**Kick-off: 2 V, 200 Ah flooded tubular lead-acid cell**

Our standby-power and solar customers run 48 V strings of 24 cells. They want a vented cell that they can inspect and water themselves. We need one in the standard 200 Ah size, at 20,000 a year.

**It must fit what they have**
- Standard footprint of 206 x 103 mm, on racks with cells at 112 mm centres, side by side across the 103 mm width.
- 480 mm clear above each shelf. Watering has to be possible within that height.
- Copper links with 8.4 mm holes and M8 bolts, tightened to 12 N m.
- Chargers that give up to 30 A at 2.40 V, then float at 2.23 V.

**It must deliver**
- 200 Ah at the 10-hour rate, down to 1.80 V.
- At least 106 A for one hour.
- 15 years on float at 20 °C, with no acid creeping out at the terminals or lid.

**Service**
- The acid level is read from outside, with the cell in its row and closed.
- Watering no more than once a year on float. The filling opening works with one gloved hand, without tools, at no more than 10 N.
- One person lifts the filled cell onto the rack: 25 kg at most.

**Safety**
- Charging gas must get out freely, and a flame outside must not reach the gas inside.
- Polarity must be plain at a glance.

**Cost**
Works cost of 95 euro a cell, filled and charged, including the write-off of any plant and tools we buy for it. Make or buy is open for every piece, as are processes and suppliers.

Please come back with a layout, the reasons behind it, and an honest list of what still has to be tested.

---

**What the brief comes down to**

The footprint is fixed and the height nearly so, so the plates have to fit a known box. Three loads last for the cell's whole life. Acid presses on the walls, the positive plates grow, and gas must leave without letting a flame in. The fourth load is short: 12 N m on a bolt, held by a soft lead post.

**Four positives, because three are too tall and five too thick**

A 50 Ah tubular plate has 19 tubes, 9.2 mm across, and is 238 mm high. Four give 200 Ah, between five negatives at a positive pitch of 20.4 mm. Three plates of 67 Ah would be 317 mm high and raise the swinging cap from 434 to 513 mm, over the 480 mm allowed. Five plates with the same tubes need 5 x 20.4 + 4 = 106 mm, more than the whole footprint.

The plates hold 3.2 kg of lead dioxide and 2.7 kg of spongy lead. At 4.46 and 3.87 g/Ah, 200 Ah turns over 0.89 and 0.77 kg, under 30% of each. The acid is 3.9 L at 1.24 kg/L and 33%, so 1.6 kg of pure acid, of which 200 Ah uses 0.73 kg.

**Buying the lead, making the case**

The cost aim settles this. If a plant to cast, fill and form plates cost 8 million euro, ten years' write-off would add 40 euro a cell. I buy dry-charged plates and cast lead post straps, and burn them together by torch. The shop makes the moulded plastics, inserts, separators, gasket and flame arrestor.

**A clear jar with a half-degree lean**

The jar is injection-moulded SAN. Polycarbonate is clear too, but costs more per kilogram, and the jar takes about one. A jar glued from sheet needs no large mould, but has some 1.9 m of seam to keep tight for 15 years.

The acid stands 313 mm over the floor: 1,240 x 9.81 x 0.313 = 3.8 kPa. A strip of the long wall, 192 mm between fixed ends and 4 mm thick, sees 0.0038 x 192² / 12 x 6 / 4² = 4.4 MPa, against a short-term strength of about 70 MPa for SAN. That doesn't show 15 years under load. The squeeze of the plate pack adds to this, and the sum of both must be checked against long-term data for creep and stress cracking, and tested, before the mould is cut.

Half a degree of draft takes 2.9 mm a side from top to foot. One degree would leave 84 mm inside at the plates' feet, and the pack needs 89.5 mm. The packing spacers thicken by the same half degree, from 1.4 to 3.7 mm. The free pack is 0.7 mm too thick at the foot, so it drops in loosely and tightens over the last 40 mm.

Four floor ribs hold the plates 14 mm above the floor, and shed material collects between them.

**Keeping plus and minus apart**

Each gap between plates is 3.6 mm and holds a 3.7 mm ribbed separator of microporous rubber. It overhangs the plates by 5.5 mm a side, so that lead growth cannot easily bridge the edge. A perforated PP guard, shut in under both straps, holds separators and spacers down and keeps a hydrometer off them.

**Posts that are allowed to rise**

I allow for 5% growth of the positive plates, or 12 mm. A post bonded into the lid would push the lid off. So each post wears a smooth PP sleeve that slides through an O-ring in the lid, with 12.5 mm of room. The O-ring is squeezed 18% at first and 24% at full rise.

Lead would creep under a bolt thread, so the thread is in a turned brass insert soldered into the post. Its lower end stays 14 mm above the highest acid level. A 27 mm hexagon on the post slides in a 27.6 mm socket under the lid. After about 2 degrees of play it passes the bolt's torque to the lid, which limits the twist on the plate lugs.

At 106 A, the cell's one-hour rating, the negative lugs carry 106 / (5 x 22 x 4) = 0.24 A/mm² and the strap arm 106 / (40 x 12) = 0.22 A/mm².

**Closing the case inside 112 mm centres**

A screwed flange with a gasket, 8 mm wide, would make the cell 119 mm wide. Instead the ABS lid has a groove that takes a tongue on the jar, 1.8 mm thick at its root, with at least 0.4 mm of epoxy on each side and 16 mm of depth. Nothing stands outside the outline.

**One plug for gas, water and flame**

Unscrewing a plug takes about five turns, 24 times a string. I put a hinged cap on a funnel instead, and keep the screw plug for washing and testing.

Gas rises around the funnel's dip tube and leaves through a porous ceramic ring, whose fine pores cool a flame. Water goes down the tube and over the rim of a small cup, glued to the tube's end. That end is level with the lower acid line and 10 mm under the cup's rim, so the cup still seals it when the acid outside drops: 1,240 x 9.81 x 0.010 = 122 Pa. The cup is 19 mm across, and hangs 5 mm over the guard with 1.5 mm to the strap on each side. I estimate under 50 Pa across the ceramic at 30 A, so gas should take the ceramic.

**Processes at 20,000 a year**

- All the plastic parts we make are injection-moulded, which asks for draft and even walls. The sleeve is moulded directly over the post.
- Red and blue polarity collars share one mould.
- Inserts are turned and tapped from bar. Separators are cut from extruded strip, and gaskets die-cut from sheet.
- The ceramic is pressed and fired as a plain tube.
- Plates, post straps, perforated PVC end sheets and O-rings are bought.

**Order of assembly**

1. Solder the inserts into the post straps and mould on the sleeves.
2. Stack plates and separators, set both straps over the lugs, and burn each lug in from above.
3. Slide in the guard, then add spacers and end sheets.
4. Press the pack into the jar and test for shorts.
5. Glue on the lid, fit the O-rings, bond the collars and test for leaks.
6. Bond the ceramic between vent body and funnel, glue the cup to the dip tube, pin on the cap and add the gasket.
7. Fill, soak, charge, and screw in the plug.

**Check against the brief**

- Footprint: met as moulded, 206 x 103 mm at the widest point. How far the long walls bulge under acid and plate pack is to be tested.
- Height: met for watering, 412.5 mm closed and 434 mm as the cap swings, with over 70 mm above the mouth for a spout. Lifting the whole plug straight out takes 495 mm, so washing it, or testing the acid through the neck, means unbolting its links and drawing the cell forward.
- Links and M8 bolts: the fit is met on a new cell. The lid socket's strength at 12 N m is to be tested, and so is whether a stiff link lets a positive post rise beside its neighbour's negative. If it doesn't, the buyer must be asked to accept flexible links.
- Chargers: gas flow at 30 A is to be tested.
- 200 Ah, and 106 A for an hour: to be tested. The active material is sufficient on paper.
- 15 years on float without leaks: to be tested. The plate supplier must also show that the 3.2 mm lead spines withstand 15 years of corrosion at 2.23 V and 20 °C. The sleeve has room for 12.5 mm of growth, but nothing returns a post that has risen.
- Level read in the row: met. On the long wall the marks would face the next cell, 9 mm away. So both lines are on both clear end walls, as every other cell in a row is turned round. That takes two slides in the jar's mould, one at each end.
- Watering once a year: to be tested. The 24 mm between the lines holds about 0.4 L. At 0.336 g/Ah that covers 0.136 A of gassing current all year.
- Cap force: to be tested, estimated at 3 to 7 N.
- Mass: met, about 18.3 kg filled, under the 25 kg allowed though over the 17.5 kg planned: 11.7 kg of plates and straps, 4.8 kg of acid, 1.8 kg for the rest. One person can lift that weight, but the smooth jar narrows towards its foot and gives no grip, and the lid has no lifting eyes. So each string is to be delivered with a webbing sling, 50 mm wide, that runs under the jar and up its end walls to a hand loop at each end. It isn't in the model yet, and is still to be tested with a filled cell for strength, for tipping sideways, and for drawing out once the cell stands on the rack, as it would cover the level lines if left in place.
- Flame: to be tested on the fired ceramic. It protects only while acid covers the end of the dip tube. A missed watering would bare even a plain tube that ran down to the guard, once the acid fell 10 mm below the lower line, so the tube ends in its cup. Still to be tested are the cup's filling speed, a flame at low acid, and how long the cup stays full while the acid is below its rim. If it can dry out between yearly waterings, the cup must be redrawn to hold more. After the plug is washed, the cell must be watered to the upper line, which fills the cup again.
- Polarity: met, with red and blue collars and raised signs.
- Cost: not costed, so the 95 euro isn't shown. Bought plates, the SAN jar and the shared collar mould serve it. Prices for the bought lead, the other materials and labour, the write-off of moulds and plant, and filling and charging have to be added up before release.

The main risk is the bought lead. Plate and strap sizes are assumed, and must be checked against the supplier's drawings before jar, lid, sleeve, spacer, guard, funnel and cup are tooled.

design.py (build123d, millimetres) builds the pieces and their assembly, and ends with product, the parts list, where each made piece names the folder of its shop programs. Its other words: bodies: what moves as one, the first standing still; joins: how the copies of a body hold; joints: a tree, each at 0 in the pose drawn; holds_by: the pair that keeps a setting, or hand, or load; stops: copies that meet at the end of a range; followers: pushed along until they touch; order: each copy with the way it comes from, and how far; show: about six seconds of the product at work; comes_out: pulls right out; limbs: a latch, tab or flap that bends as part of its piece; yearly: how many are made in a year; spec: the ratings, loads, sizes and flows of such a product; tools: tool points with their payload; fills: oil, gas, sand, potting or vacuum in a vessel, not drawn.

FILE: design.py
"""Flooded tubular lead-acid cell, 2 V 200 Ah (4 OPzS 200)."""
from functools import cache
from math import radians, tan

from build123d import *


CASE_DRAFT, DRAFT, STRAP_DRAFT = 0.5, 1, 2
PLAY, CERAMIC_PLAY = 0.2, 0.4  # a side, in glued seats and sliding fits; fired ceramic strays 1%

# Jar and lid
LENGTH, WIDTH, CASE_H, CORNER_R = 206, 103, 355, 8
JAR_H, FOOT_R = 334, 4
JAR_WALL, TONGUE_T, TONGUE_H, TONGUE_LEAD_IN = 4, 1.8, 16, 0.6
GATE_RECESS_D, GATE_RECESS_H = 10, 3
RIB_TOP, RIB_T, RIB_PITCH, RIBS = 18, 2.8, 48, 4
LEVELS, LEVEL_L, LEVEL_R, LEVEL_DEPTH = (293, 317), 54, 0.6, 0.3
LID_EDGE_R, SPIGOT_DROP = 6, 10
LID_WALL, SKIRT_T, SPIGOT_T, SPIGOT_LEAD_IN, GLUE_GAP, LID_ROOT_R = 3, 1.8, 2.2, 1, 0.4, 1.2
SKIRT_H = CASE_H - JAR_H
POST_X, RING_D, RING_H = 54, 57, 1.5
SIGN_Y, SIGN_L, SIGN_W, SIGN_H = 37, 10, 1.5, 0.5
GLAND_D, GLAND_DEPTH, GLAND_WALL, GLAND_HOLE, GLAND_MOUTH_D = 32.2, 9, 2.2, 27, 34
SOCKET_DROP, NECK_RELIEF = 33, 2
NECK_D, NECK_H, NECK_FOOT_D, NECK_FOOT_H = 37, 15.5, 39, 6
THREAD_D, THREAD_PITCH, THREAD_L, THREAD_LEAD_IN = 30, 2, 14, 0.8  # M30 x 2

# Plates; heights count from the floor ribs
POSITIVES, PLATE_AH, PLATE_W, PLATE_H, PLATE_PITCH = 4, 50, 180, 238, 20.4
TUBES, TUBE_PITCH, TUBE_D, TUBE_WEB, GAUNTLET_W, BAR_H = 19, 9.5, 9.2, 0.8, 181, 6
SPINE_D, ROOT_D, ROOT_H = 3.2, 4.2, 2
HEAD_T, HEAD_END_H, HEAD_H = 5.5, 6, 12
LUG_X, LUG_W, LUG_TOP, LUG_R = 27, 22, 277, 5
NEGATIVE_T, FOOT_W, FOOT_H = 4, 20, 10
SEPARATOR_T, WEB_T, BACK_RIB_H = 3.7, 0.6, 0.5  # 0.1 over the gap between two plates: the ribs give, and keep the pack tight
SEPARATOR_RIB_W, SEPARATOR_RIB_PITCH, SEPARATOR_RIBS, SEPARATOR_POROSITY = 1.5, 8, 23, 0.55
SPACER_H, SPACER_T, SPACER_BAR_W, SPACER_PITCH, SPACER_BARS, TIE_PITCH, TIES = 261.5, 1.4, 3, 23.5, 9, 65, 4
GUARD_W, GUARD_L, GUARD_H, GUARD_T, GUARD_R, GUARD_HOLES = 31.5, 93, 2.8, 1.2, 2, (3, 12)

# End sheets; the separators have the same outline
SHEET_W, SHEET_H = 191, 262
SHEET_T = 0.5
HOLE_D, HOLE_PITCH, SHEET_HOLES = 3, 7.5, (25, 35)

# Terminals: a flat brass face tapped M8 x 1.25, for a link or lug with an 8.4 hole
TERMINAL_D, TERMINAL_Z, TERMINAL_CHAMFER = 20, 379, 0.5
BOLT_D, BOLT_PITCH, BOLT_DEPTH, TAP_DRILL, DRILL_DEPTH = 8, 1.25, 16, 6.8, 21
TERMINAL_H, SHANK_D, SHANK_L = 24, 14, 24  # the brass ends well above the acid
KNURL_L, KEY_START, KEY_W = 14, 5, 3
SOLDER_GAP, POST_BORE_DEPTH = 0.05, 24.5
KEY_DEPTH, KEY_PITCH, KEYS = 1, 6, 3  # ring grooves under the sleeve
POST_D, POST_L, POST_NECK_D, SHOULDER_R = 26, 72, 22, 0.4
HEX_FLATS, HEX_L, HEX_CHAMFER = 27, 12, 1.5
SLEEVE_L, SLEEVE_TOP = 24, 1
ORING_BORE, ORING_CORD = 25, 4
STRAP_T, STRAP_W, STRAP_COVER, STRAP_ARM_W, STRAP_R = 12, 32, 3.2, 40, 3
COLLAR_WALL, NOSE_L, GATE_FLAT = 2, 3.5, 0.6
FLANGE_D, COLLAR_D, COLLAR_H, STEP_D, STEP_H, LIP_D, LIP_H = 50, 41, 10.5, 32, 15.5, 23, 17

# Vent plug
GASKET_D, GASKET_T, GASKET_SQUEEZE = 36.5, 3, 0.5
GASKET_BORE = 29.2  # stretched over the thread, so that it stays on the plug
CUP_D, CUP_FOOT, CUP_H, ARRESTOR_D, ARRESTOR_H = 40, 0.5, 5.5, 35, 27
CUP_FLOOR, CUP_ROOT_R, BODY_BORE, ARRESTOR_BORE, ARRESTOR_CHAMFER = 3, 1, 24, 25, 0.8
POROSITY, PORE_UM = 0.35, 100  # open pores quench a hydrogen flame, and pass the gas of a 30 A charge at under 50 Pa
TOP_T, TOP_SKIRT, RIM_D, RIM_H = 2.5, 4, 21.5, 3.4
MOUTH_D, THROAT_D, THROAT_DROP, BOWL_ANGLE, FUNNEL_WALL = 19.5, 12.5, 5.2, 30, 1.8
LEDGE_W, LEDGE_LEAD_IN, LEDGE_RAMP, LEDGE_ARC = 0.25, 0.4, 0.8, 60
DIP_L, DIP_BORE = 110, 10.4  # ends at the lower level line, in a cup that hangs between the straps
SEAL_D, SEAL_H, SEAL_GAP, SEAL_WALL, SEAL_RIBS = 19, 10, 4, 1.2, 6  # the cup's rim stands 10 over the tube's end
CAP_D, CAP_T = 23.5, 3
CATCH_L, CATCH_W, CATCH_TIP_W, CATCH_T, CATCH_Y, CATCH_ROOT_R = 9.5, 8, 1.3, 1.4, 7.7, 0.5
BEAD_R, BEAD_Y = 1, 5.35  # as moulded, the bead stands 0.25 into the ledge's ramp: its preload
HINGE_Y, EAR_X, EAR_T, EAR_W, EAR_H, EAR_R = 14, 6, 2.5, 5, 9.5, 2
PIN_HEAD_D, PIN_HEAD_H = 3.5, 1
PIN_D, EAR_HOLE, KNUCKLE_D, KNUCKLE_HOLE, EAR_ROOM = 2, 2.1, 4.2, 2.2, 4.9
PIN_L, KNUCKLE_L = 2 * EAR_X + EAR_T, 2 * (EAR_X - PLAY) - EAR_T
VENT_TURN, CAP_SWING, CATCH_BEND = 54, 189, 4.2

# Places
POSITIVE_Y = [(i - (POSITIVES - 1) / 2) * PLATE_PITCH for i in range(POSITIVES)]
NEGATIVE_Y = [(i - POSITIVES / 2) * PLATE_PITCH for i in range(POSITIVES + 1)]
PACK_Y = NEGATIVE_Y[-1] + NEGATIVE_T / 2
SHEET_AT = Location((0, PACK_Y + SPACER_T + SHEET_T, RIB_TOP), (90 - CASE_DRAFT, 0, 0)) * Pos(0, SHEET_H / 2)
POST_Z = TERMINAL_Z - TERMINAL_H
NECK_Z = CASE_H + NECK_H
BODY_Z = NECK_Z + GASKET_T - GASKET_SQUEEZE
FUNNEL_Z = BODY_Z + CUP_FLOOR + ARRESTOR_H
HINGE_H = RIM_H + CAP_T / 2
FUNNEL_AT = Location((0, 0, FUNNEL_Z), (0, 0, VENT_TURN))
CAP_AT = FUNNEL_AT * Pos(0, 0, HINGE_H)
HINGE = Plane(CAP_AT * Pos(0, HINGE_Y))
CATCH_ROOT = (CAP_AT * Pos(0, -CATCH_Y, -CAP_T / 2)).position
UPRIGHT = (90, 0, 0)
ALONG_X = (0, 90, 0)
STANDING = (Align.CENTER, Align.CENTER, Align.MIN)
HANGING = (Align.CENTER, Align.CENTER, Align.MAX)
CUT = Mode.SUBTRACT


def lean(height, draft=CASE_DRAFT):
    """What a drafted wall gives way over its height."""
    return abs(height) * tan(radians(draft))


def boss(d, start, end, mode=Mode.ADD):
    """A round boss or bore on z: d across at its start, drafted toward its end."""
    with Locations(Location((0, 0, start), (0 if end > start else 180, 0, 0))):
        return Cone(d / 2, d / 2 - lean(end - start, DRAFT), abs(end - start), align=STANDING, mode=mode)


def case_outline(z, inset=0):
    """The case's footprint at height z, set in all round."""
    with BuildSketch(Plane.XY.offset(z)) as outline:
        RectangleRounded(LENGTH - 2 * inset, WIDTH - 2 * inset, CORNER_R - inset)
    return outline.sketch


def rims(builder, z):
    """The edges that lie at height z, shortest first."""
    return builder.edges().filter_by(Plane.XY).filter_by_position(Axis.Z, z - 0.01, z + 0.01).sort_by(SortBy.LENGTH)


def tube_row():
    return GridLocations(TUBE_PITCH, 0, TUBES, 1)


def perforation(columns, rows):
    """Centres of a staggered field of holes."""
    grids = [GridLocations(HOLE_PITCH, HOLE_PITCH, columns - odd, rows - odd) for odd in (0, 1)]
    return [(at.position.X, at.position.Y) for grid in grids for at in grid.local_locations]


def hexagon(flats, z):
    """A hexagon at height z, with two corners on y."""
    with BuildSketch(Plane.XY.offset(z)) as outline:
        RegularPolygon(flats / 2, 6, major_radius=False, rotation=90)
    return outline.sketch


def make_jar():
    with BuildPart() as jar:
        extrude(case_outline(JAR_H), -JAR_H, taper=CASE_DRAFT)
        fillet(rims(jar, 0), FOOT_R)
        extrude(case_outline(JAR_H, JAR_WALL - TONGUE_T), TONGUE_H, taper=CASE_DRAFT)
        extrude(case_outline(JAR_H + TONGUE_H, JAR_WALL - lean(TONGUE_H)), JAR_WALL - JAR_H - TONGUE_H, taper=CASE_DRAFT, mode=CUT)
        fillet(rims(jar, JAR_WALL), 1)
        chamfer(jar.faces().sort_by(Axis.Z)[-1].outer_wire().edges(), TONGUE_LEAD_IN)
        # the gate lies in a dimple, clear of the rack
        with Locations((0, 0, JAR_WALL)):
            Cone(GATE_RECESS_D / 2 + 1, 1, GATE_RECESS_H, align=STANDING)
        Cone(GATE_RECESS_D / 2, 0, GATE_RECESS_H, align=STANDING, mode=CUT)
        # ribs carry the plates over the sediment space
        with BuildSketch(Plane.XZ), Locations((0, (JAR_WALL + RIB_TOP) / 2)), GridLocations(RIB_PITCH, 0, RIBS, 1):
            Trapezoid(RIB_T, RIB_TOP - JAR_WALL, 90 - DRAFT)
        extrude(amount=(WIDTH - JAR_WALL) / 2 - lean(JAR_H), both=True)
        # lowest and highest acid level, on both end walls: shallow round grooves, filled with white print
        with Locations([(side * (LENGTH / 2 - lean(JAR_H - z) + LEVEL_R - LEVEL_DEPTH), 0, z) for side in (-1, 1) for z in LEVELS]):
            Cylinder(LEVEL_R, LEVEL_L, rotation=UPRIGHT, mode=CUT)
    return jar.part


def make_lid():
    """Origin in the middle of the top face."""
    with BuildPart() as lid:
        extrude(case_outline(-SKIRT_H), SKIRT_H, taper=CASE_DRAFT)
        fillet(rims(lid, 0), LID_EDGE_R)
        extrude(case_outline(-SKIRT_H, SKIRT_T), SKIRT_H - LID_WALL, taper=CASE_DRAFT, mode=CUT)
        fillet(rims(lid, -LID_WALL), 2)
        # skirt and spigot form a groove, half filled with non-sag epoxy, which the jar's tongue presses up both its sides
        spigot_h, spigot_inset = SKIRT_H + SPIGOT_DROP - LID_WALL, JAR_WALL + GLUE_GAP
        extrude(case_outline(-LID_WALL, spigot_inset), -spigot_h, taper=CASE_DRAFT)
        chamfer(rims(lid, -LID_WALL - spigot_h), SPIGOT_LEAD_IN)
        extrude(case_outline(-LID_WALL - spigot_h, spigot_inset + SPIGOT_T), spigot_h, taper=CASE_DRAFT, mode=CUT)
        # a ring round each collar, and under it the O-ring's gland
        with Locations((-POST_X, 0), (POST_X, 0)):
            boss(RING_D, 0, RING_H)
            boss(FLANGE_D + 2 * PLAY, RING_H, 0, CUT)
            boss(GLAND_D + 2 * GLAND_WALL, -LID_WALL, -SOCKET_DROP)
            boss(GLAND_D, 0, -GLAND_DEPTH, CUT)
            Cone(GLAND_D / 2 - PLAY, GLAND_MOUTH_D / 2, LID_WALL, align=HANGING, mode=CUT)
            boss(GLAND_HOLE, -GLAND_DEPTH, -GLAND_DEPTH - GLAND_WALL, CUT)
        fillet(rims(lid, RING_H)[-2:], 1)
        ceiling = lid.faces().filter_by(Plane.XY).filter_by_position(Axis.Z, -LID_WALL - 0.01, -LID_WALL + 0.01).sort_by(SortBy.AREA)[-1]
        fillet(ceiling.edges(), LID_ROOT_R)
        # under each gland a socket takes the bolt's torque off the post, and lets it rise
        for x in (-POST_X, POST_X):
            extrude(Pos(x, 0) * hexagon(HEX_FLATS + 3 * PLAY, -SOCKET_DROP), SOCKET_DROP - GLAND_DEPTH - GLAND_WALL,
                    taper=CASE_DRAFT, mode=CUT)
        # polarity ribs behind the posts
        with BuildSketch():
            with Locations((-POST_X, SIGN_Y), (POST_X, SIGN_Y)):
                Rectangle(SIGN_W, SIGN_L)
            with Locations((-POST_X, SIGN_Y)):
                Rectangle(SIGN_L, SIGN_W)
        extrude(amount=SIGN_H)
        # filler neck
        boss(NECK_FOOT_D, 0, NECK_FOOT_H)
        fillet(rims(lid, 0).sort_by_distance((0, 0, 0))[0], LID_ROOT_R)
        boss(NECK_D, NECK_FOOT_H, NECK_H)
        fillet(rims(lid, NECK_FOOT_H)[-1], 0.5)
        Hole(THREAD_D / 2)
        chamfer(rims(lid, NECK_H)[0], THREAD_LEAD_IN)
        # under the thread the neck's thick foot is cored out
        Cone(THREAD_D / 2 + NECK_RELIEF, THREAD_D / 2, 2 * LID_WALL, mode=CUT)
    return lid.part


def plate_head(thickness, side):
    """A plate's top bar, with its lug on the -x or +x side."""
    left, right = side * LUG_X - LUG_W / 2, side * LUG_X + LUG_W / 2
    with BuildPart() as head:
        with BuildSketch(Plane.XZ) as outline:
            Polygon((-PLATE_W / 2, PLATE_H), (PLATE_W / 2, PLATE_H), (PLATE_W / 2, PLATE_H + HEAD_END_H),
                    (right, PLATE_H + HEAD_H), (right, LUG_TOP), (left, LUG_TOP), (left, PLATE_H + HEAD_H),
                    (-PLATE_W / 2, PLATE_H + HEAD_END_H), align=None)
            fillet(outline.vertices().group_by(Axis.Y)[-2], LUG_R)
        extrude(amount=thickness / 2, both=True)
    return head.part


@cache
def make_positive_plate():
    # From the top bar a lead spine runs down each woven tube, in 10 cm3 of lead dioxide; a plastic bar plugs the feet
    with BuildPart() as plate:
        with BuildSketch():
            SlotOverall(GAUNTLET_W, TUBE_D)
        extrude(amount=BAR_H)
        with BuildSketch(Plane.XY.offset(BAR_H)):
            Rectangle(PLATE_W, TUBE_WEB)
            with tube_row():
                Circle(TUBE_D / 2)
        extrude(amount=PLATE_H - BAR_H - ROOT_H)
        with Locations((0, 0, PLATE_H)), tube_row():
            Cylinder(ROOT_D / 2, ROOT_H, align=HANGING)
        add(plate_head(HEAD_T, -1))
    return plate.part


@cache
def make_negative_plate():
    # A lead lattice on two feet, pasted flush with spongy lead
    with BuildPart() as plate:
        with Locations((0, 0, FOOT_H)):
            Box(PLATE_W, NEGATIVE_T, PLATE_H - FOOT_H, align=STANDING)
        with GridLocations((RIBS - 1) * RIB_PITCH, 0, 2, 1):
            Box(FOOT_W, NEGATIVE_T, FOOT_H, align=STANDING)
        add(plate_head(NEGATIVE_T, 1))
    return plate.part


@cache
def make_separator():
    # Microporous rubber; the tall ribs, at y = 0, are out of step with the tubes, so that some always bear on a crown
    with BuildPart() as separator:
        with BuildSketch():
            with Locations((0, SEPARATOR_T - BACK_RIB_H - WEB_T / 2)):
                Rectangle(SHEET_W, WEB_T)
            with Locations((0, SEPARATOR_T / 2)), GridLocations(SEPARATOR_RIB_PITCH, 0, SEPARATOR_RIBS, 1):
                Rectangle(SEPARATOR_RIB_W, SEPARATOR_T)
        extrude(amount=SHEET_H)
    return separator.part


@cache
def make_packing_spacer():
    # Its bars thicken with the jar's draft: they wedge the pack tight, press the end sheet on the wall, and let acid and gas rise
    width = (SPACER_BARS - 1) * SPACER_PITCH
    with BuildPart() as spacer:
        with BuildSketch():
            with Locations((0, SPACER_H / 2)), GridLocations(SPACER_PITCH, 0, SPACER_BARS, 1):
                Rectangle(SPACER_BAR_W, SPACER_H)
            with Locations((0, SPACER_H - SPACER_BAR_W / 2)):
                Rectangle(width, SPACER_BAR_W)
        extrude(amount=SPACER_T + lean(JAR_H), taper=DRAFT)
        split(bisect_by=Plane.XY.offset(SPACER_T).rotated((CASE_DRAFT, 0, 0)), keep=Keep.BOTTOM)
        with Locations([(0, SPACER_BAR_W / 2 + i * TIE_PITCH) for i in range(TIES)]):
            Box(width, SPACER_BAR_W, SPACER_T, align=STANDING)
    return spacer.part


@cache
def make_end_sheet():
    # Cut from a roll with plain margins: both cuts run through a row of holes
    with BuildSketch() as outline:
        Rectangle(SHEET_W, SHEET_H)
        with GridLocations(HOLE_PITCH, SHEET_HOLES[1] * HOLE_PITCH, SHEET_HOLES[0] - 1, 2):
            Circle(HOLE_D / 2, mode=CUT)
    with BuildPart() as sheet:
        holes = [Wire.make_circle(HOLE_D / 2, Plane(origin=at)) for at in perforation(*SHEET_HOLES)]
        extrude(Face(outline.wire(), holes), SHEET_T, dir=(0, 0, 1))
    return sheet.part


def make_top_guard():
    # A sieve that keeps a hydrometer off the separators; its rim lies under both straps, and holds separators and packing spacers down
    with BuildPart() as guard:
        with BuildSketch():
            RectangleRounded(GUARD_W, GUARD_L, GUARD_R)
        extrude(amount=GUARD_H, taper=DRAFT)
        with BuildSketch(Plane.XY.offset(GUARD_H)):
            RectangleRounded(GUARD_W - 2 * GUARD_T, GUARD_L - 2 * GUARD_T, GUARD_R - GUARD_T)
        extrude(amount=GUARD_T - GUARD_H, taper=DRAFT, mode=CUT)
        fillet(rims(guard, GUARD_T), GUARD_T / 2)
        with Locations(perforation(*GUARD_HOLES)):
            Hole(HOLE_D / 2)
    return guard.part


@cache
def make_terminal_insert():
    """Origin under the head, as for post and sleeve."""
    with BuildPart() as insert:
        Cylinder(TERMINAL_D / 2, TERMINAL_H, align=STANDING)
        Cylinder(SHANK_D / 2, SHANK_L, align=HANGING)
        chamfer(rims(insert, TERMINAL_H) + rims(insert, -SHANK_L), TERMINAL_CHAMFER)
        fillet(rims(insert, 0)[0], SHOULDER_R)
        with BuildSketch(Plane.XZ), Locations((SHANK_D / 2, -KEY_START)):
            Rectangle(2 * KEY_DEPTH, KEY_W)
        revolve(mode=CUT)
        with Locations((0, 0, TERMINAL_H)):
            Hole(TAP_DRILL / 2, DRILL_DEPTH)
            CounterSinkHole(BOLT_D / 2, BOLT_D / 2 + TERMINAL_CHAMFER, BOLT_DEPTH, 90)
    return insert.part


@cache
def post():
    # Solid under the blind bore for its insert; its hexagon slides in the lid's socket
    r, over_corners, foot, key = POST_D / 2, 0.6 * HEX_FLATS, STRAP_T - POST_L, -SLEEVE_L - HEX_CHAMFER
    with BuildPart() as column:
        with BuildSketch(Plane.XZ):
            Polygon((0, 0), (0, foot), (r, foot), (r, key - HEX_L - HEX_CHAMFER), (over_corners, key - HEX_L), (over_corners, key),
                    (r, -SLEEVE_L), (POST_NECK_D / 2, 1 - SLEEVE_L), (POST_NECK_D / 2, -1), (TERMINAL_D / 2, 0), align=None)
            with Locations([(POST_NECK_D / 2 + KEY_DEPTH, -KEY_PITCH * (i + 1)) for i in range(KEYS)]):
                Circle(2 * KEY_DEPTH, mode=CUT)
        revolve()
        extrude(hexagon(HEX_FLATS, 0), -POST_L, mode=Mode.INTERSECT)
        CounterSinkHole(SHANK_D / 2 + SOLDER_GAP, SHANK_D / 2 + TERMINAL_CHAMFER, POST_BORE_DEPTH, 90)
    return column.part


def post_strap(side, plates, thickness):
    """Post and strap in one casting, with a slot for each lug; origin on top of the post."""
    reach = side * (LUG_X - POST_X)
    with BuildPart() as casting:
        with BuildSketch(Plane.XY.offset(-POST_L)) as outline:
            with Locations((reach, 0)):
                RectangleRounded(STRAP_W, 2 * (plates[-1] + STRAP_COVER) + thickness, STRAP_R)
            with Locations((reach / 2, 0)):
                Rectangle(abs(reach), STRAP_ARM_W)
            Circle(STRAP_ARM_W / 2)
        extrude(amount=STRAP_T, taper=STRAP_DRAFT)
        add(post())
        fillet(rims(casting, STRAP_T - POST_L).filter_by(lambda edge: edge.is_closed), STRAP_R)
        with Locations([(reach, y, -POST_L) for y in plates]):
            Box(LUG_W + 2 * PLAY, thickness + 2 * PLAY, STRAP_T, align=STANDING, mode=CUT)
    return casting.part


def make_positive_strap():
    return post_strap(-1, POSITIVE_Y, HEAD_T)


def make_negative_strap():
    return post_strap(1, NEGATIVE_Y, NEGATIVE_T)


@cache
def make_post_sleeve():
    """Shrinks into the post's grooves, and slides in the O-ring as the plates grow."""
    with BuildPart() as sleeve:
        boss(POST_D, -SLEEVE_L, SLEEVE_TOP)
        fillet(rims(sleeve, SLEEVE_TOP), 1.5)
        Cylinder(TERMINAL_D / 2, TERMINAL_H, align=STANDING, mode=CUT)
        Hole(SHANK_D / 2 + KEY_DEPTH)
        add(post(), mode=CUT)
    return sleeve.part


@cache
def make_collar():
    with BuildPart() as collar:
        boss(FLANGE_D, 0, COLLAR_WALL)
        boss(COLLAR_D, COLLAR_WALL, COLLAR_H)
        boss(STEP_D, COLLAR_H, STEP_H)
        boss(LIP_D, STEP_H, LIP_H)
        fillet(rims(collar, COLLAR_H)[-1], 2.5)
        fillet([rims(collar, STEP_H)[-1], rims(collar, COLLAR_WALL)[0]], 1)
        # a flat at the back of the flange keeps the gate's stub off the lid
        split(bisect_by=Plane.XZ.offset(GATE_FLAT - FLANGE_D / 2))
        # cored from below; the nose keeps the O-ring in its gland
        boss(COLLAR_D - 2 * COLLAR_WALL, 0, COLLAR_H - COLLAR_WALL, CUT)
        boss(STEP_D, COLLAR_H - COLLAR_WALL, -NOSE_L)
        boss(GLAND_HOLE, -NOSE_L, STEP_H - COLLAR_WALL, CUT)
        boss(TERMINAL_D + 2 * PLAY, STEP_H - COLLAR_WALL, LIP_H, CUT)
    return collar.part


def make_o_ring():
    with BuildPart() as ring:
        Torus((ORING_BORE + ORING_CORD) / 2, ORING_CORD / 2)
    return ring.part


def make_vent_gasket():
    with BuildPart() as gasket:
        Cylinder(GASKET_D / 2, GASKET_T, align=STANDING)
        Hole(GASKET_BORE / 2)
    return gasket.part


def make_vent_body():
    """Origin in the face that bears on the gasket."""
    with BuildPart() as body:
        Cylinder(THREAD_D / 2, THREAD_L, align=HANGING)
        chamfer(rims(body, -THREAD_L), THREAD_LEAD_IN)
        boss(NECK_D, CUP_FOOT, 0)
        boss(CUP_D, CUP_FOOT, CUP_H)
        fillet(rims(body, CUP_H), 0.5)
        boss(ARRESTOR_D + 2 * CERAMIC_PLAY, CUP_H, CUP_FLOOR, CUT)
        fillet(rims(body, CUP_FLOOR), CUP_ROOT_R)
        boss(BODY_BORE, CUP_FLOOR, -THREAD_L, CUT)
    return body.part


def make_flame_arrestor():
    """Fired from coarse grit: the gas leaves through its open pores."""
    with BuildPart() as arrestor:
        Cylinder(ARRESTOR_D / 2, ARRESTOR_H, align=STANDING)
        Hole(ARRESTOR_BORE / 2)
        chamfer(arrestor.edges().filter_by(GeomType.CIRCLE), ARRESTOR_CHAMFER)
    return arrestor.part


def make_funnel():
    """Top ring, bowl, dip tube and hinge ears; origin in the face that sits on the ceramic."""
    throat, flare = THROAT_D / 2, tan(radians(BOWL_ANGLE))
    bowl_top, crest = (MOUTH_D / 2 - throat) / flare - THROAT_DROP, -THROAT_DROP - LEDGE_LEAD_IN
    with BuildPart() as funnel:
        boss(CUP_D, -TOP_SKIRT, TOP_T)
        fillet(rims(funnel, TOP_T), 0.5)
        boss(ARRESTOR_D + 2 * CERAMIC_PLAY, -TOP_SKIRT, 0, CUT)
        fillet(rims(funnel, 0), CUP_ROOT_R)
        boss(RIM_D, TOP_T, RIM_H)
        with BuildSketch(Plane.XZ):
            Polygon((0, 0), (0, -DIP_L), (DIP_BORE / 2 + FUNNEL_WALL, -DIP_L), (throat + FUNNEL_WALL, -THROAT_DROP),
                    (throat + FUNNEL_WALL + THROAT_DROP * flare, 0), align=None)
        revolve()
        fillet(rims(funnel, 0)[0], 0.8)
        with BuildSketch(Plane.XZ):
            Polygon((0, RIM_H), (0, -DIP_L), (DIP_BORE / 2, -DIP_L), (throat, -THROAT_DROP), (MOUTH_D / 2, bowl_top),
                    (MOUTH_D / 2 + lean(RIM_H - bowl_top), RIM_H), align=None)
        revolve(mode=CUT)
        # the catch snaps under a short ledge in the throat, low enough to strip off its core
        with BuildSketch(Plane.XZ.rotated((0, 0, -90 - LEDGE_ARC / 2))):
            Polygon((throat - LEDGE_W, crest), (throat, crest - LEDGE_RAMP), (throat + LEDGE_W, crest), (throat, -THROAT_DROP), align=None)
        revolve(revolution_arc=LEDGE_ARC)
        with BuildSketch(Plane.XY.offset(TOP_T)), Locations((-EAR_X, HINGE_Y), (EAR_X, HINGE_Y)):
            Rectangle(EAR_T, EAR_W)
        extrude(amount=EAR_H - TOP_T, taper=DRAFT)
        fillet(rims(funnel, EAR_H).filter_by(Axis.X), EAR_R)
        with Locations((0, HINGE_Y, HINGE_H)):
            Cylinder(EAR_HOLE / 2, PIN_L, rotation=ALONG_X, mode=CUT)
    return funnel.part


def make_seal_cup():
    """Keeps acid over the dip tube's end as the level drops; origin where that end sits on the ribs."""
    start, end = DIP_BORE / 2 + PLAY, (SEAL_D - SEAL_WALL) / 2
    with BuildPart() as cup:
        boss(SEAL_D, SEAL_H, -SEAL_GAP - SEAL_WALL)
        fillet(rims(cup, -SEAL_GAP - SEAL_WALL), 1)
        boss(SEAL_D - 2 * SEAL_WALL, SEAL_H, -SEAL_GAP, CUT)
        # stepped ribs carry the tube, and let the water out between them
        with BuildSketch(Plane.XY.offset(-SEAL_GAP)), PolarLocations((start + end) / 2, SEAL_RIBS):
            Rectangle(end - start, SEAL_WALL)
        extrude(amount=SEAL_GAP + SEAL_H / 2, taper=DRAFT)
        boss(2 * (DIP_BORE / 2 + FUNNEL_WALL + PLAY + lean(SEAL_H, DRAFT)), SEAL_H, 0, CUT)
    return cup.part


def make_cap():
    """Origin in the middle of the disc, level with the hinge."""
    bead = (0, -BEAD_Y, -CAP_T / 2 - CATCH_L)
    with BuildPart() as cap:
        boss(CAP_D, 0, CAP_T / 2)
        boss(RIM_D, 0, -CAP_T / 2)
        fillet(rims(cap, CAP_T / 2), 0.5)
        # the catch is a tapered leaf that leans along its swing: the bowl leads its bead in, and bends it 0.7 at 1% strain
        for at, width in (((0, -CATCH_Y, -CAP_T / 2), CATCH_W), (bead, CATCH_TIP_W)):
            with BuildSketch(Plane(at)):
                Rectangle(width, CATCH_T)
        loft(ruled=True)
        fillet(rims(cap, -CAP_T / 2).filter_by(Axis.X), CATCH_ROOT_R)
        with Locations(bead):
            Sphere(BEAD_R)
        # notches swing past the ears; a tongue between them carries the knuckle
        with Locations((-EAR_X, HINGE_Y), (EAR_X, HINGE_Y)):
            Box(EAR_T + 2 * PLAY, 2 * EAR_ROOM, CAP_T, mode=CUT)
        with Locations((0, HINGE_Y / 2)):
            Box(KNUCKLE_L, HINGE_Y, CAP_T)
        with Locations((0, HINGE_Y)):
            Cylinder(KNUCKLE_D / 2, KNUCKLE_L, rotation=ALONG_X)
            Cylinder(KNUCKLE_HOLE / 2, KNUCKLE_L, rotation=ALONG_X, mode=CUT)
    return cap.part


def make_hinge_pin():
    """Origin under the head."""
    with BuildPart() as pin:
        Cylinder(PIN_HEAD_D / 2, PIN_HEAD_H, align=HANGING)
        Cylinder(PIN_D / 2, PIN_L, align=STANDING)
        fillet(rims(pin, -PIN_HEAD_H) + rims(pin, PIN_L), 0.4)
    return pin.part


if __name__ == "__main__":
    posts, turns = (-POST_X, POST_X), (180, 0)
    assembly = Compound(children=[
        Location((0, 0, 0)) * make_jar(),  # Jar-1
        Location((0, 0, CASE_H)) * make_lid(),  # Lid-1
        *[Location((0, y, RIB_TOP)) * make_positive_plate() for y in POSITIVE_Y],  # Positive plate
        *[Location((0, y, RIB_TOP)) * make_negative_plate() for y in NEGATIVE_Y],  # Negative plate
        *[Location((0, y, RIB_TOP), (0, 0, a)) * Pos(0, TUBE_D / 2) * make_separator() for y in POSITIVE_Y for a in turns],  # Separator
        *[Rot(0, 0, 180 - a) * Location((0, -PACK_Y, RIB_TOP), UPRIGHT) * make_packing_spacer() for a in turns],  # Packing spacer
        *[Rot(0, 0, a) * SHEET_AT * make_end_sheet() for a in turns],  # End sheet
        Location((0, 0, RIB_TOP + SHEET_H)) * make_top_guard(),  # Top guard-1
        Location((-POST_X, 0, POST_Z)) * make_positive_strap(),  # Positive strap-1
        Location((POST_X, 0, POST_Z)) * make_negative_strap(),  # Negative strap-1
        *[Location((x, 0, POST_Z)) * make_terminal_insert() for x in posts],  # Terminal insert
        *[Location((x, 0, POST_Z)) * make_post_sleeve() for x in posts],  # Post sleeve
        *[Location((x, 0, CASE_H - GLAND_DEPTH + ORING_CORD / 2)) * make_o_ring() for x in posts],  # O-ring
        Location((-POST_X, 0, CASE_H)) * make_collar(),  # Red collar-1
        Location((POST_X, 0, CASE_H)) * make_collar(),  # Blue collar-1
        Location((0, 0, NECK_Z)) * make_vent_gasket(),  # Vent gasket-1
        Location((0, 0, BODY_Z)) * make_vent_body(),  # Vent body-1
        Location((0, 0, BODY_Z + CUP_FLOOR)) * make_flame_arrestor(),  # Flame arrestor-1
        FUNNEL_AT * make_funnel(),  # Funnel-1
        FUNNEL_AT * Pos(0, 0, -DIP_L) * make_seal_cup(),  # Seal cup-1
        CAP_AT * make_cap(),  # Cap-1
        CAP_AT * Location((-PIN_L / 2, HINGE_Y, 0), ALONG_X) * make_hinge_pin(),  # Hinge pin-1
    ])


def put(*names, way=(0, 0, 1), travel=40):
    return {"put": names, "from": way, "travel": travel}


def group(name, first, *steps):
    return {"group": name, "steps": [{"put": [first]}, *steps]}


def stacked(n):
    """Positive plate n between its separators, and the negative behind it."""
    return f"Separator-{2 * n - 1}", f"Positive plate-{n}", f"Separator-{2 * n}", f"Negative plate-{n + 1}"


def made(folder, material, finish, **more):
    return {"folder": folder, "material": material, "finish": finish, **more}


def lead(name, alloy, grams, colour="#55555c"):
    return {"bought": name, "material": f"lead {alloy}", "finish": f"{colour} lead", "grams": grams}


BELOW, BEHIND, AHEAD = (0, 0, -1), (0, 1, 0), (0, -1, 0)
PLUS, MINUS = range(1, POSITIVES + 1), range(1, POSITIVES + 2)
POLES = (1, "Positive strap-1"), (2, "Negative strap-1")
GREY = "#bdbab3 plastic"
NECK_THREAD = {"male": False, "d": THREAD_D, "pitch": THREAD_PITCH, "from": [0, 0, NECK_H - THREAD_LEAD_IN], "to": [0, 0, LID_WALL]}
PLUG_THREAD = {"male": True, "d": THREAD_D, "pitch": THREAD_PITCH, "from": [0, 0, 0], "to": [0, 0, -THREAD_L]}

product = {
    "name": "Flooded tubular lead-acid cell, 2 V 200 Ah (4 OPzS 200)",
    "yearly": 20000,
    "pieces": {
        "Jar": made("jar", "SAN", "#5a2a86 clear plastic"),
        "Lid": made("lid", "ABS", GREY, threads=[NECK_THREAD]),
        # 3.2 kg of lead dioxide and 2.7 kg of spongy lead in all: 200 Ah use under 30% of each
        "Positive plate": lead(f"OPzS tubular positive plate {PLATE_AH} Ah, formed and dry-charged: {TUBES} spines of {SPINE_D}, "
                               "800 g of lead dioxide, with gauntlet and bottom bar", "PbSb1.7", 1450, "#5a4034"),
        "Negative plate": lead(f"OPzS pasted negative plate {PLATE_AH} Ah, formed and dry-charged: 540 g of spongy lead",
                               "PbSb1.7", 900, "#45454b"),
        "Separator": made("separator", "rubber NR", "#4a2a22 rubber"),  # cut from strip of the microporous grade
        "Packing spacer": made("packing_spacer", "PP", "black plastic"),
        "End sheet": {"bought": f"perforated rigid PVC battery sheet {SHEET_W} x {SHEET_H} x {SHEET_T}", "material": "PVC", "grams": 27,
                      "finish": "#9a5fa6 plastic"},
        "Top guard": made("top_guard", "PP", "black plastic"),
        "Positive strap": lead(f"OPzS cast lead post strap for {len(PLUS)} plates, post {POST_D} across", "PbSb3", 660),
        "Negative strap": lead(f"OPzS cast lead post strap for {len(MINUS)} plates, post {POST_D} across", "PbSb3", 740),
        "Terminal insert": made("terminal_insert", "brass C360", "brass"),
        "Post sleeve": made("post_sleeve", "PP", "black plastic"),
        "O-ring": {"bought": f"ORING {ORING_BORE}x{ORING_CORD}", "material": "rubber EPDM"},
        "Red collar": made("collar", "ABS", "#e0403c plastic"),
        "Blue collar": made("collar", "ABS", "#2a7fd0 plastic"),
        "Vent gasket": made("vent_gasket", "rubber EPDM", "black rubber"),
        "Vent body": made("vent_body", "ABS", GREY, threads=[PLUG_THREAD]),
        "Flame arrestor": made("flame_arrestor", "ceramic SiC", "#4d555c ceramic"),  # an open-pored grade
        "Funnel": made("funnel", "ABS", GREY),
        "Seal cup": made("seal_cup", "ABS", GREY),
        "Cap": made("cap", "ABS", GREY),
        "Hinge pin": made("hinge_pin", "ABS", GREY),
    },
    "bodies": {"cell": ["Jar-1"], "plug": ["Vent body-1", "Vent gasket-1", "Flame arrestor-1", "Funnel-1", "Seal cup-1", "Hinge pin-1"],
               "cap": ["Cap-1"]},
    "joins": [
        ["Lid-1", "Jar-1", "glue"], ["Red collar-1", "Lid-1", "glue"], ["Blue collar-1", "Lid-1", "glue"],
        ["Flame arrestor-1", "Vent body-1", "glue"], ["Funnel-1", "Flame arrestor-1", "glue"],
        ["Seal cup-1", "Funnel-1", "glue"],
        ["Hinge pin-1", "Funnel-1", "glue"],  # cemented under its head only, away from the knuckle
        # each burned set of plates is one weight on the floor ribs; with spacers and end sheets, the pack is 0.7 tight in the jar
        *[[piece, "Jar-1", "rests"] for piece in ("Positive plate-2", "Negative plate-3", "End sheet-1", "End sheet-2")],
        # lead burning: from above, a small oxy-gas flame fuses each lug's end with its strap, at 330 C and without flux
        *[["Positive strap-1", f"Positive plate-{n}", "weld"] for n in PLUS],
        *[["Negative strap-1", f"Negative plate-{n}", "weld"] for n in MINUS],
        # the tinned shank is pushed home and sweated in with Sn63 solder at 210 C, where a foundry would cast it in
        *[[f"Terminal insert-{n}", strap, "solder"] for n, strap in POLES],
        *[[f"Post sleeve-{n}", inner, "overmould"] for n, strap in POLES for inner in (strap, f"Terminal insert-{n}")],
    ],
    "joints": [
        {"name": "plug", "type": "screw", "on": "cell", "moves": "plug", "at": [0, 0, NECK_Z], "axis": [0, 0, 1],
         "pitch": THREAD_PITCH, "range": [0, 360 * THREAD_L / THREAD_PITCH], "comes_out": True},
        {"name": "cap", "type": "hinge", "on": "plug", "moves": "cap", "at": HINGE.origin, "axis": -HINGE.x_dir,
         "range": [0, CAP_SWING], "holds_by": ["Cap-1", "Funnel-1"]},
    ],
    "limbs": [{"name": "catch", "of": "Cap-1", "at": CATCH_ROOT, "axis": HINGE.x_dir, "range": [0, CATCH_BEND],
               "box": [[-CATCH_W, -CAP_D / 2, -CAP_T - CATCH_L], [CATCH_W, 0, -CAP_T / 2 - PLAY]]}],
    "followers": [{"joint": "catch", "between": ["catch", "Funnel-1"], "toward": -1}],
    "stops": [{"joint": "plug", "at": 0, "between": ["Vent gasket-1", "Lid-1"]},
              *[{"joint": "cap", "at": at, "between": ["Cap-1", "Funnel-1"]} for at in (0, CAP_SWING)]],
    "order": [
        # the sleeve is not pushed on, but moulded in place
        *[group(f"post {n}", strap, put(f"Terminal insert-{n}"), put(f"Post sleeve-{n}", travel=POST_L)) for n, strap in POLES],
        # the plates are stacked in a burning box: its comb carries the straps and shields the separators, its jig spaces the posts
        group("plate group", "Negative plate-1", *[put(layer, way=BEHIND) for n in PLUS for layer in stacked(n)],
              put("@post 1", "@post 2"), put("Top guard-1", way=AHEAD, travel=WIDTH),
              *[put(f"{layer}-{n}", way=way) for layer in ("Packing spacer", "End sheet") for n, way in ((1, AHEAD), (2, BEHIND))]),
        group("vent plug", "Vent body-1", put("Flame arrestor-1"), put("Funnel-1", travel=DIP_L + 15),
              put("Seal cup-1", way=BELOW), put("Cap-1"),
              put("Hinge pin-1", way=-HINGE.x_dir), put("Vent gasket-1", way=BELOW, travel=100)),
        {"put": ["Jar-1"]}, put("@plate group", travel=CASE_H), put("Lid-1", travel=70), put("O-ring-1", "O-ring-2"),
        put("Red collar-1", "Blue collar-1"), put("@vent plug", travel=100),
    ],
    # 1.24 kg a litre; the cell soaks, and takes its first charge, before the plug goes in
    "fills": [{"in": "Jar-1", "of": "water with 33% sulphuric acid", "litres": 2.8}],  # to the upper line; 1.1 more soak into the pores
    "show": [{"move": {"cap": 120}, "seconds": 1.5}, {"move": {"cap": 0}, "seconds": 1},
             {"move": {"plug": 1440}, "seconds": 1.8}, {"move": {"plug": 0}, "seconds": 1.8}],
    "spec": {
        "size": [LENGTH, WIDTH, FUNNEL_Z + EAR_H], "grams": 17500, "volts": 2, "amps": 106, "ka": 2.4, "watts_lost": 10,
        "mates": [["Terminal insert-1", "M8"], ["Terminal insert-2", "M8"]],
        "loads": [{"in": "Jar-1", "bar": 0.04}],  # the head of acid
        "swap": {"pull": [0, 0, 1], "grip": "Jar-1", "live": False, "tools": True},  # the string is opened; the cell keeps its 2 V
        "flows": [{"of": "water", "bar": 0, "in": [0, 0, FUNNEL_Z + EAR_H], "out": [0, 0, FUNNEL_Z - DIP_L + 1],
                   "open": {"cap": 120}, "shut": {"cap": 0}, "bore": 10},  # the cap keeps out dust, and has no seal
                  # the gas is hydrogen and oxygen, and goes on out through the ceramic's pores
                  {"of": "air", "bar": 0, "in": [0, WIDTH / 4, JAR_H], "out": [0, ARRESTOR_BORE / 2 - 1, FUNNEL_Z - ARRESTOR_H / 2]}],
    },
}
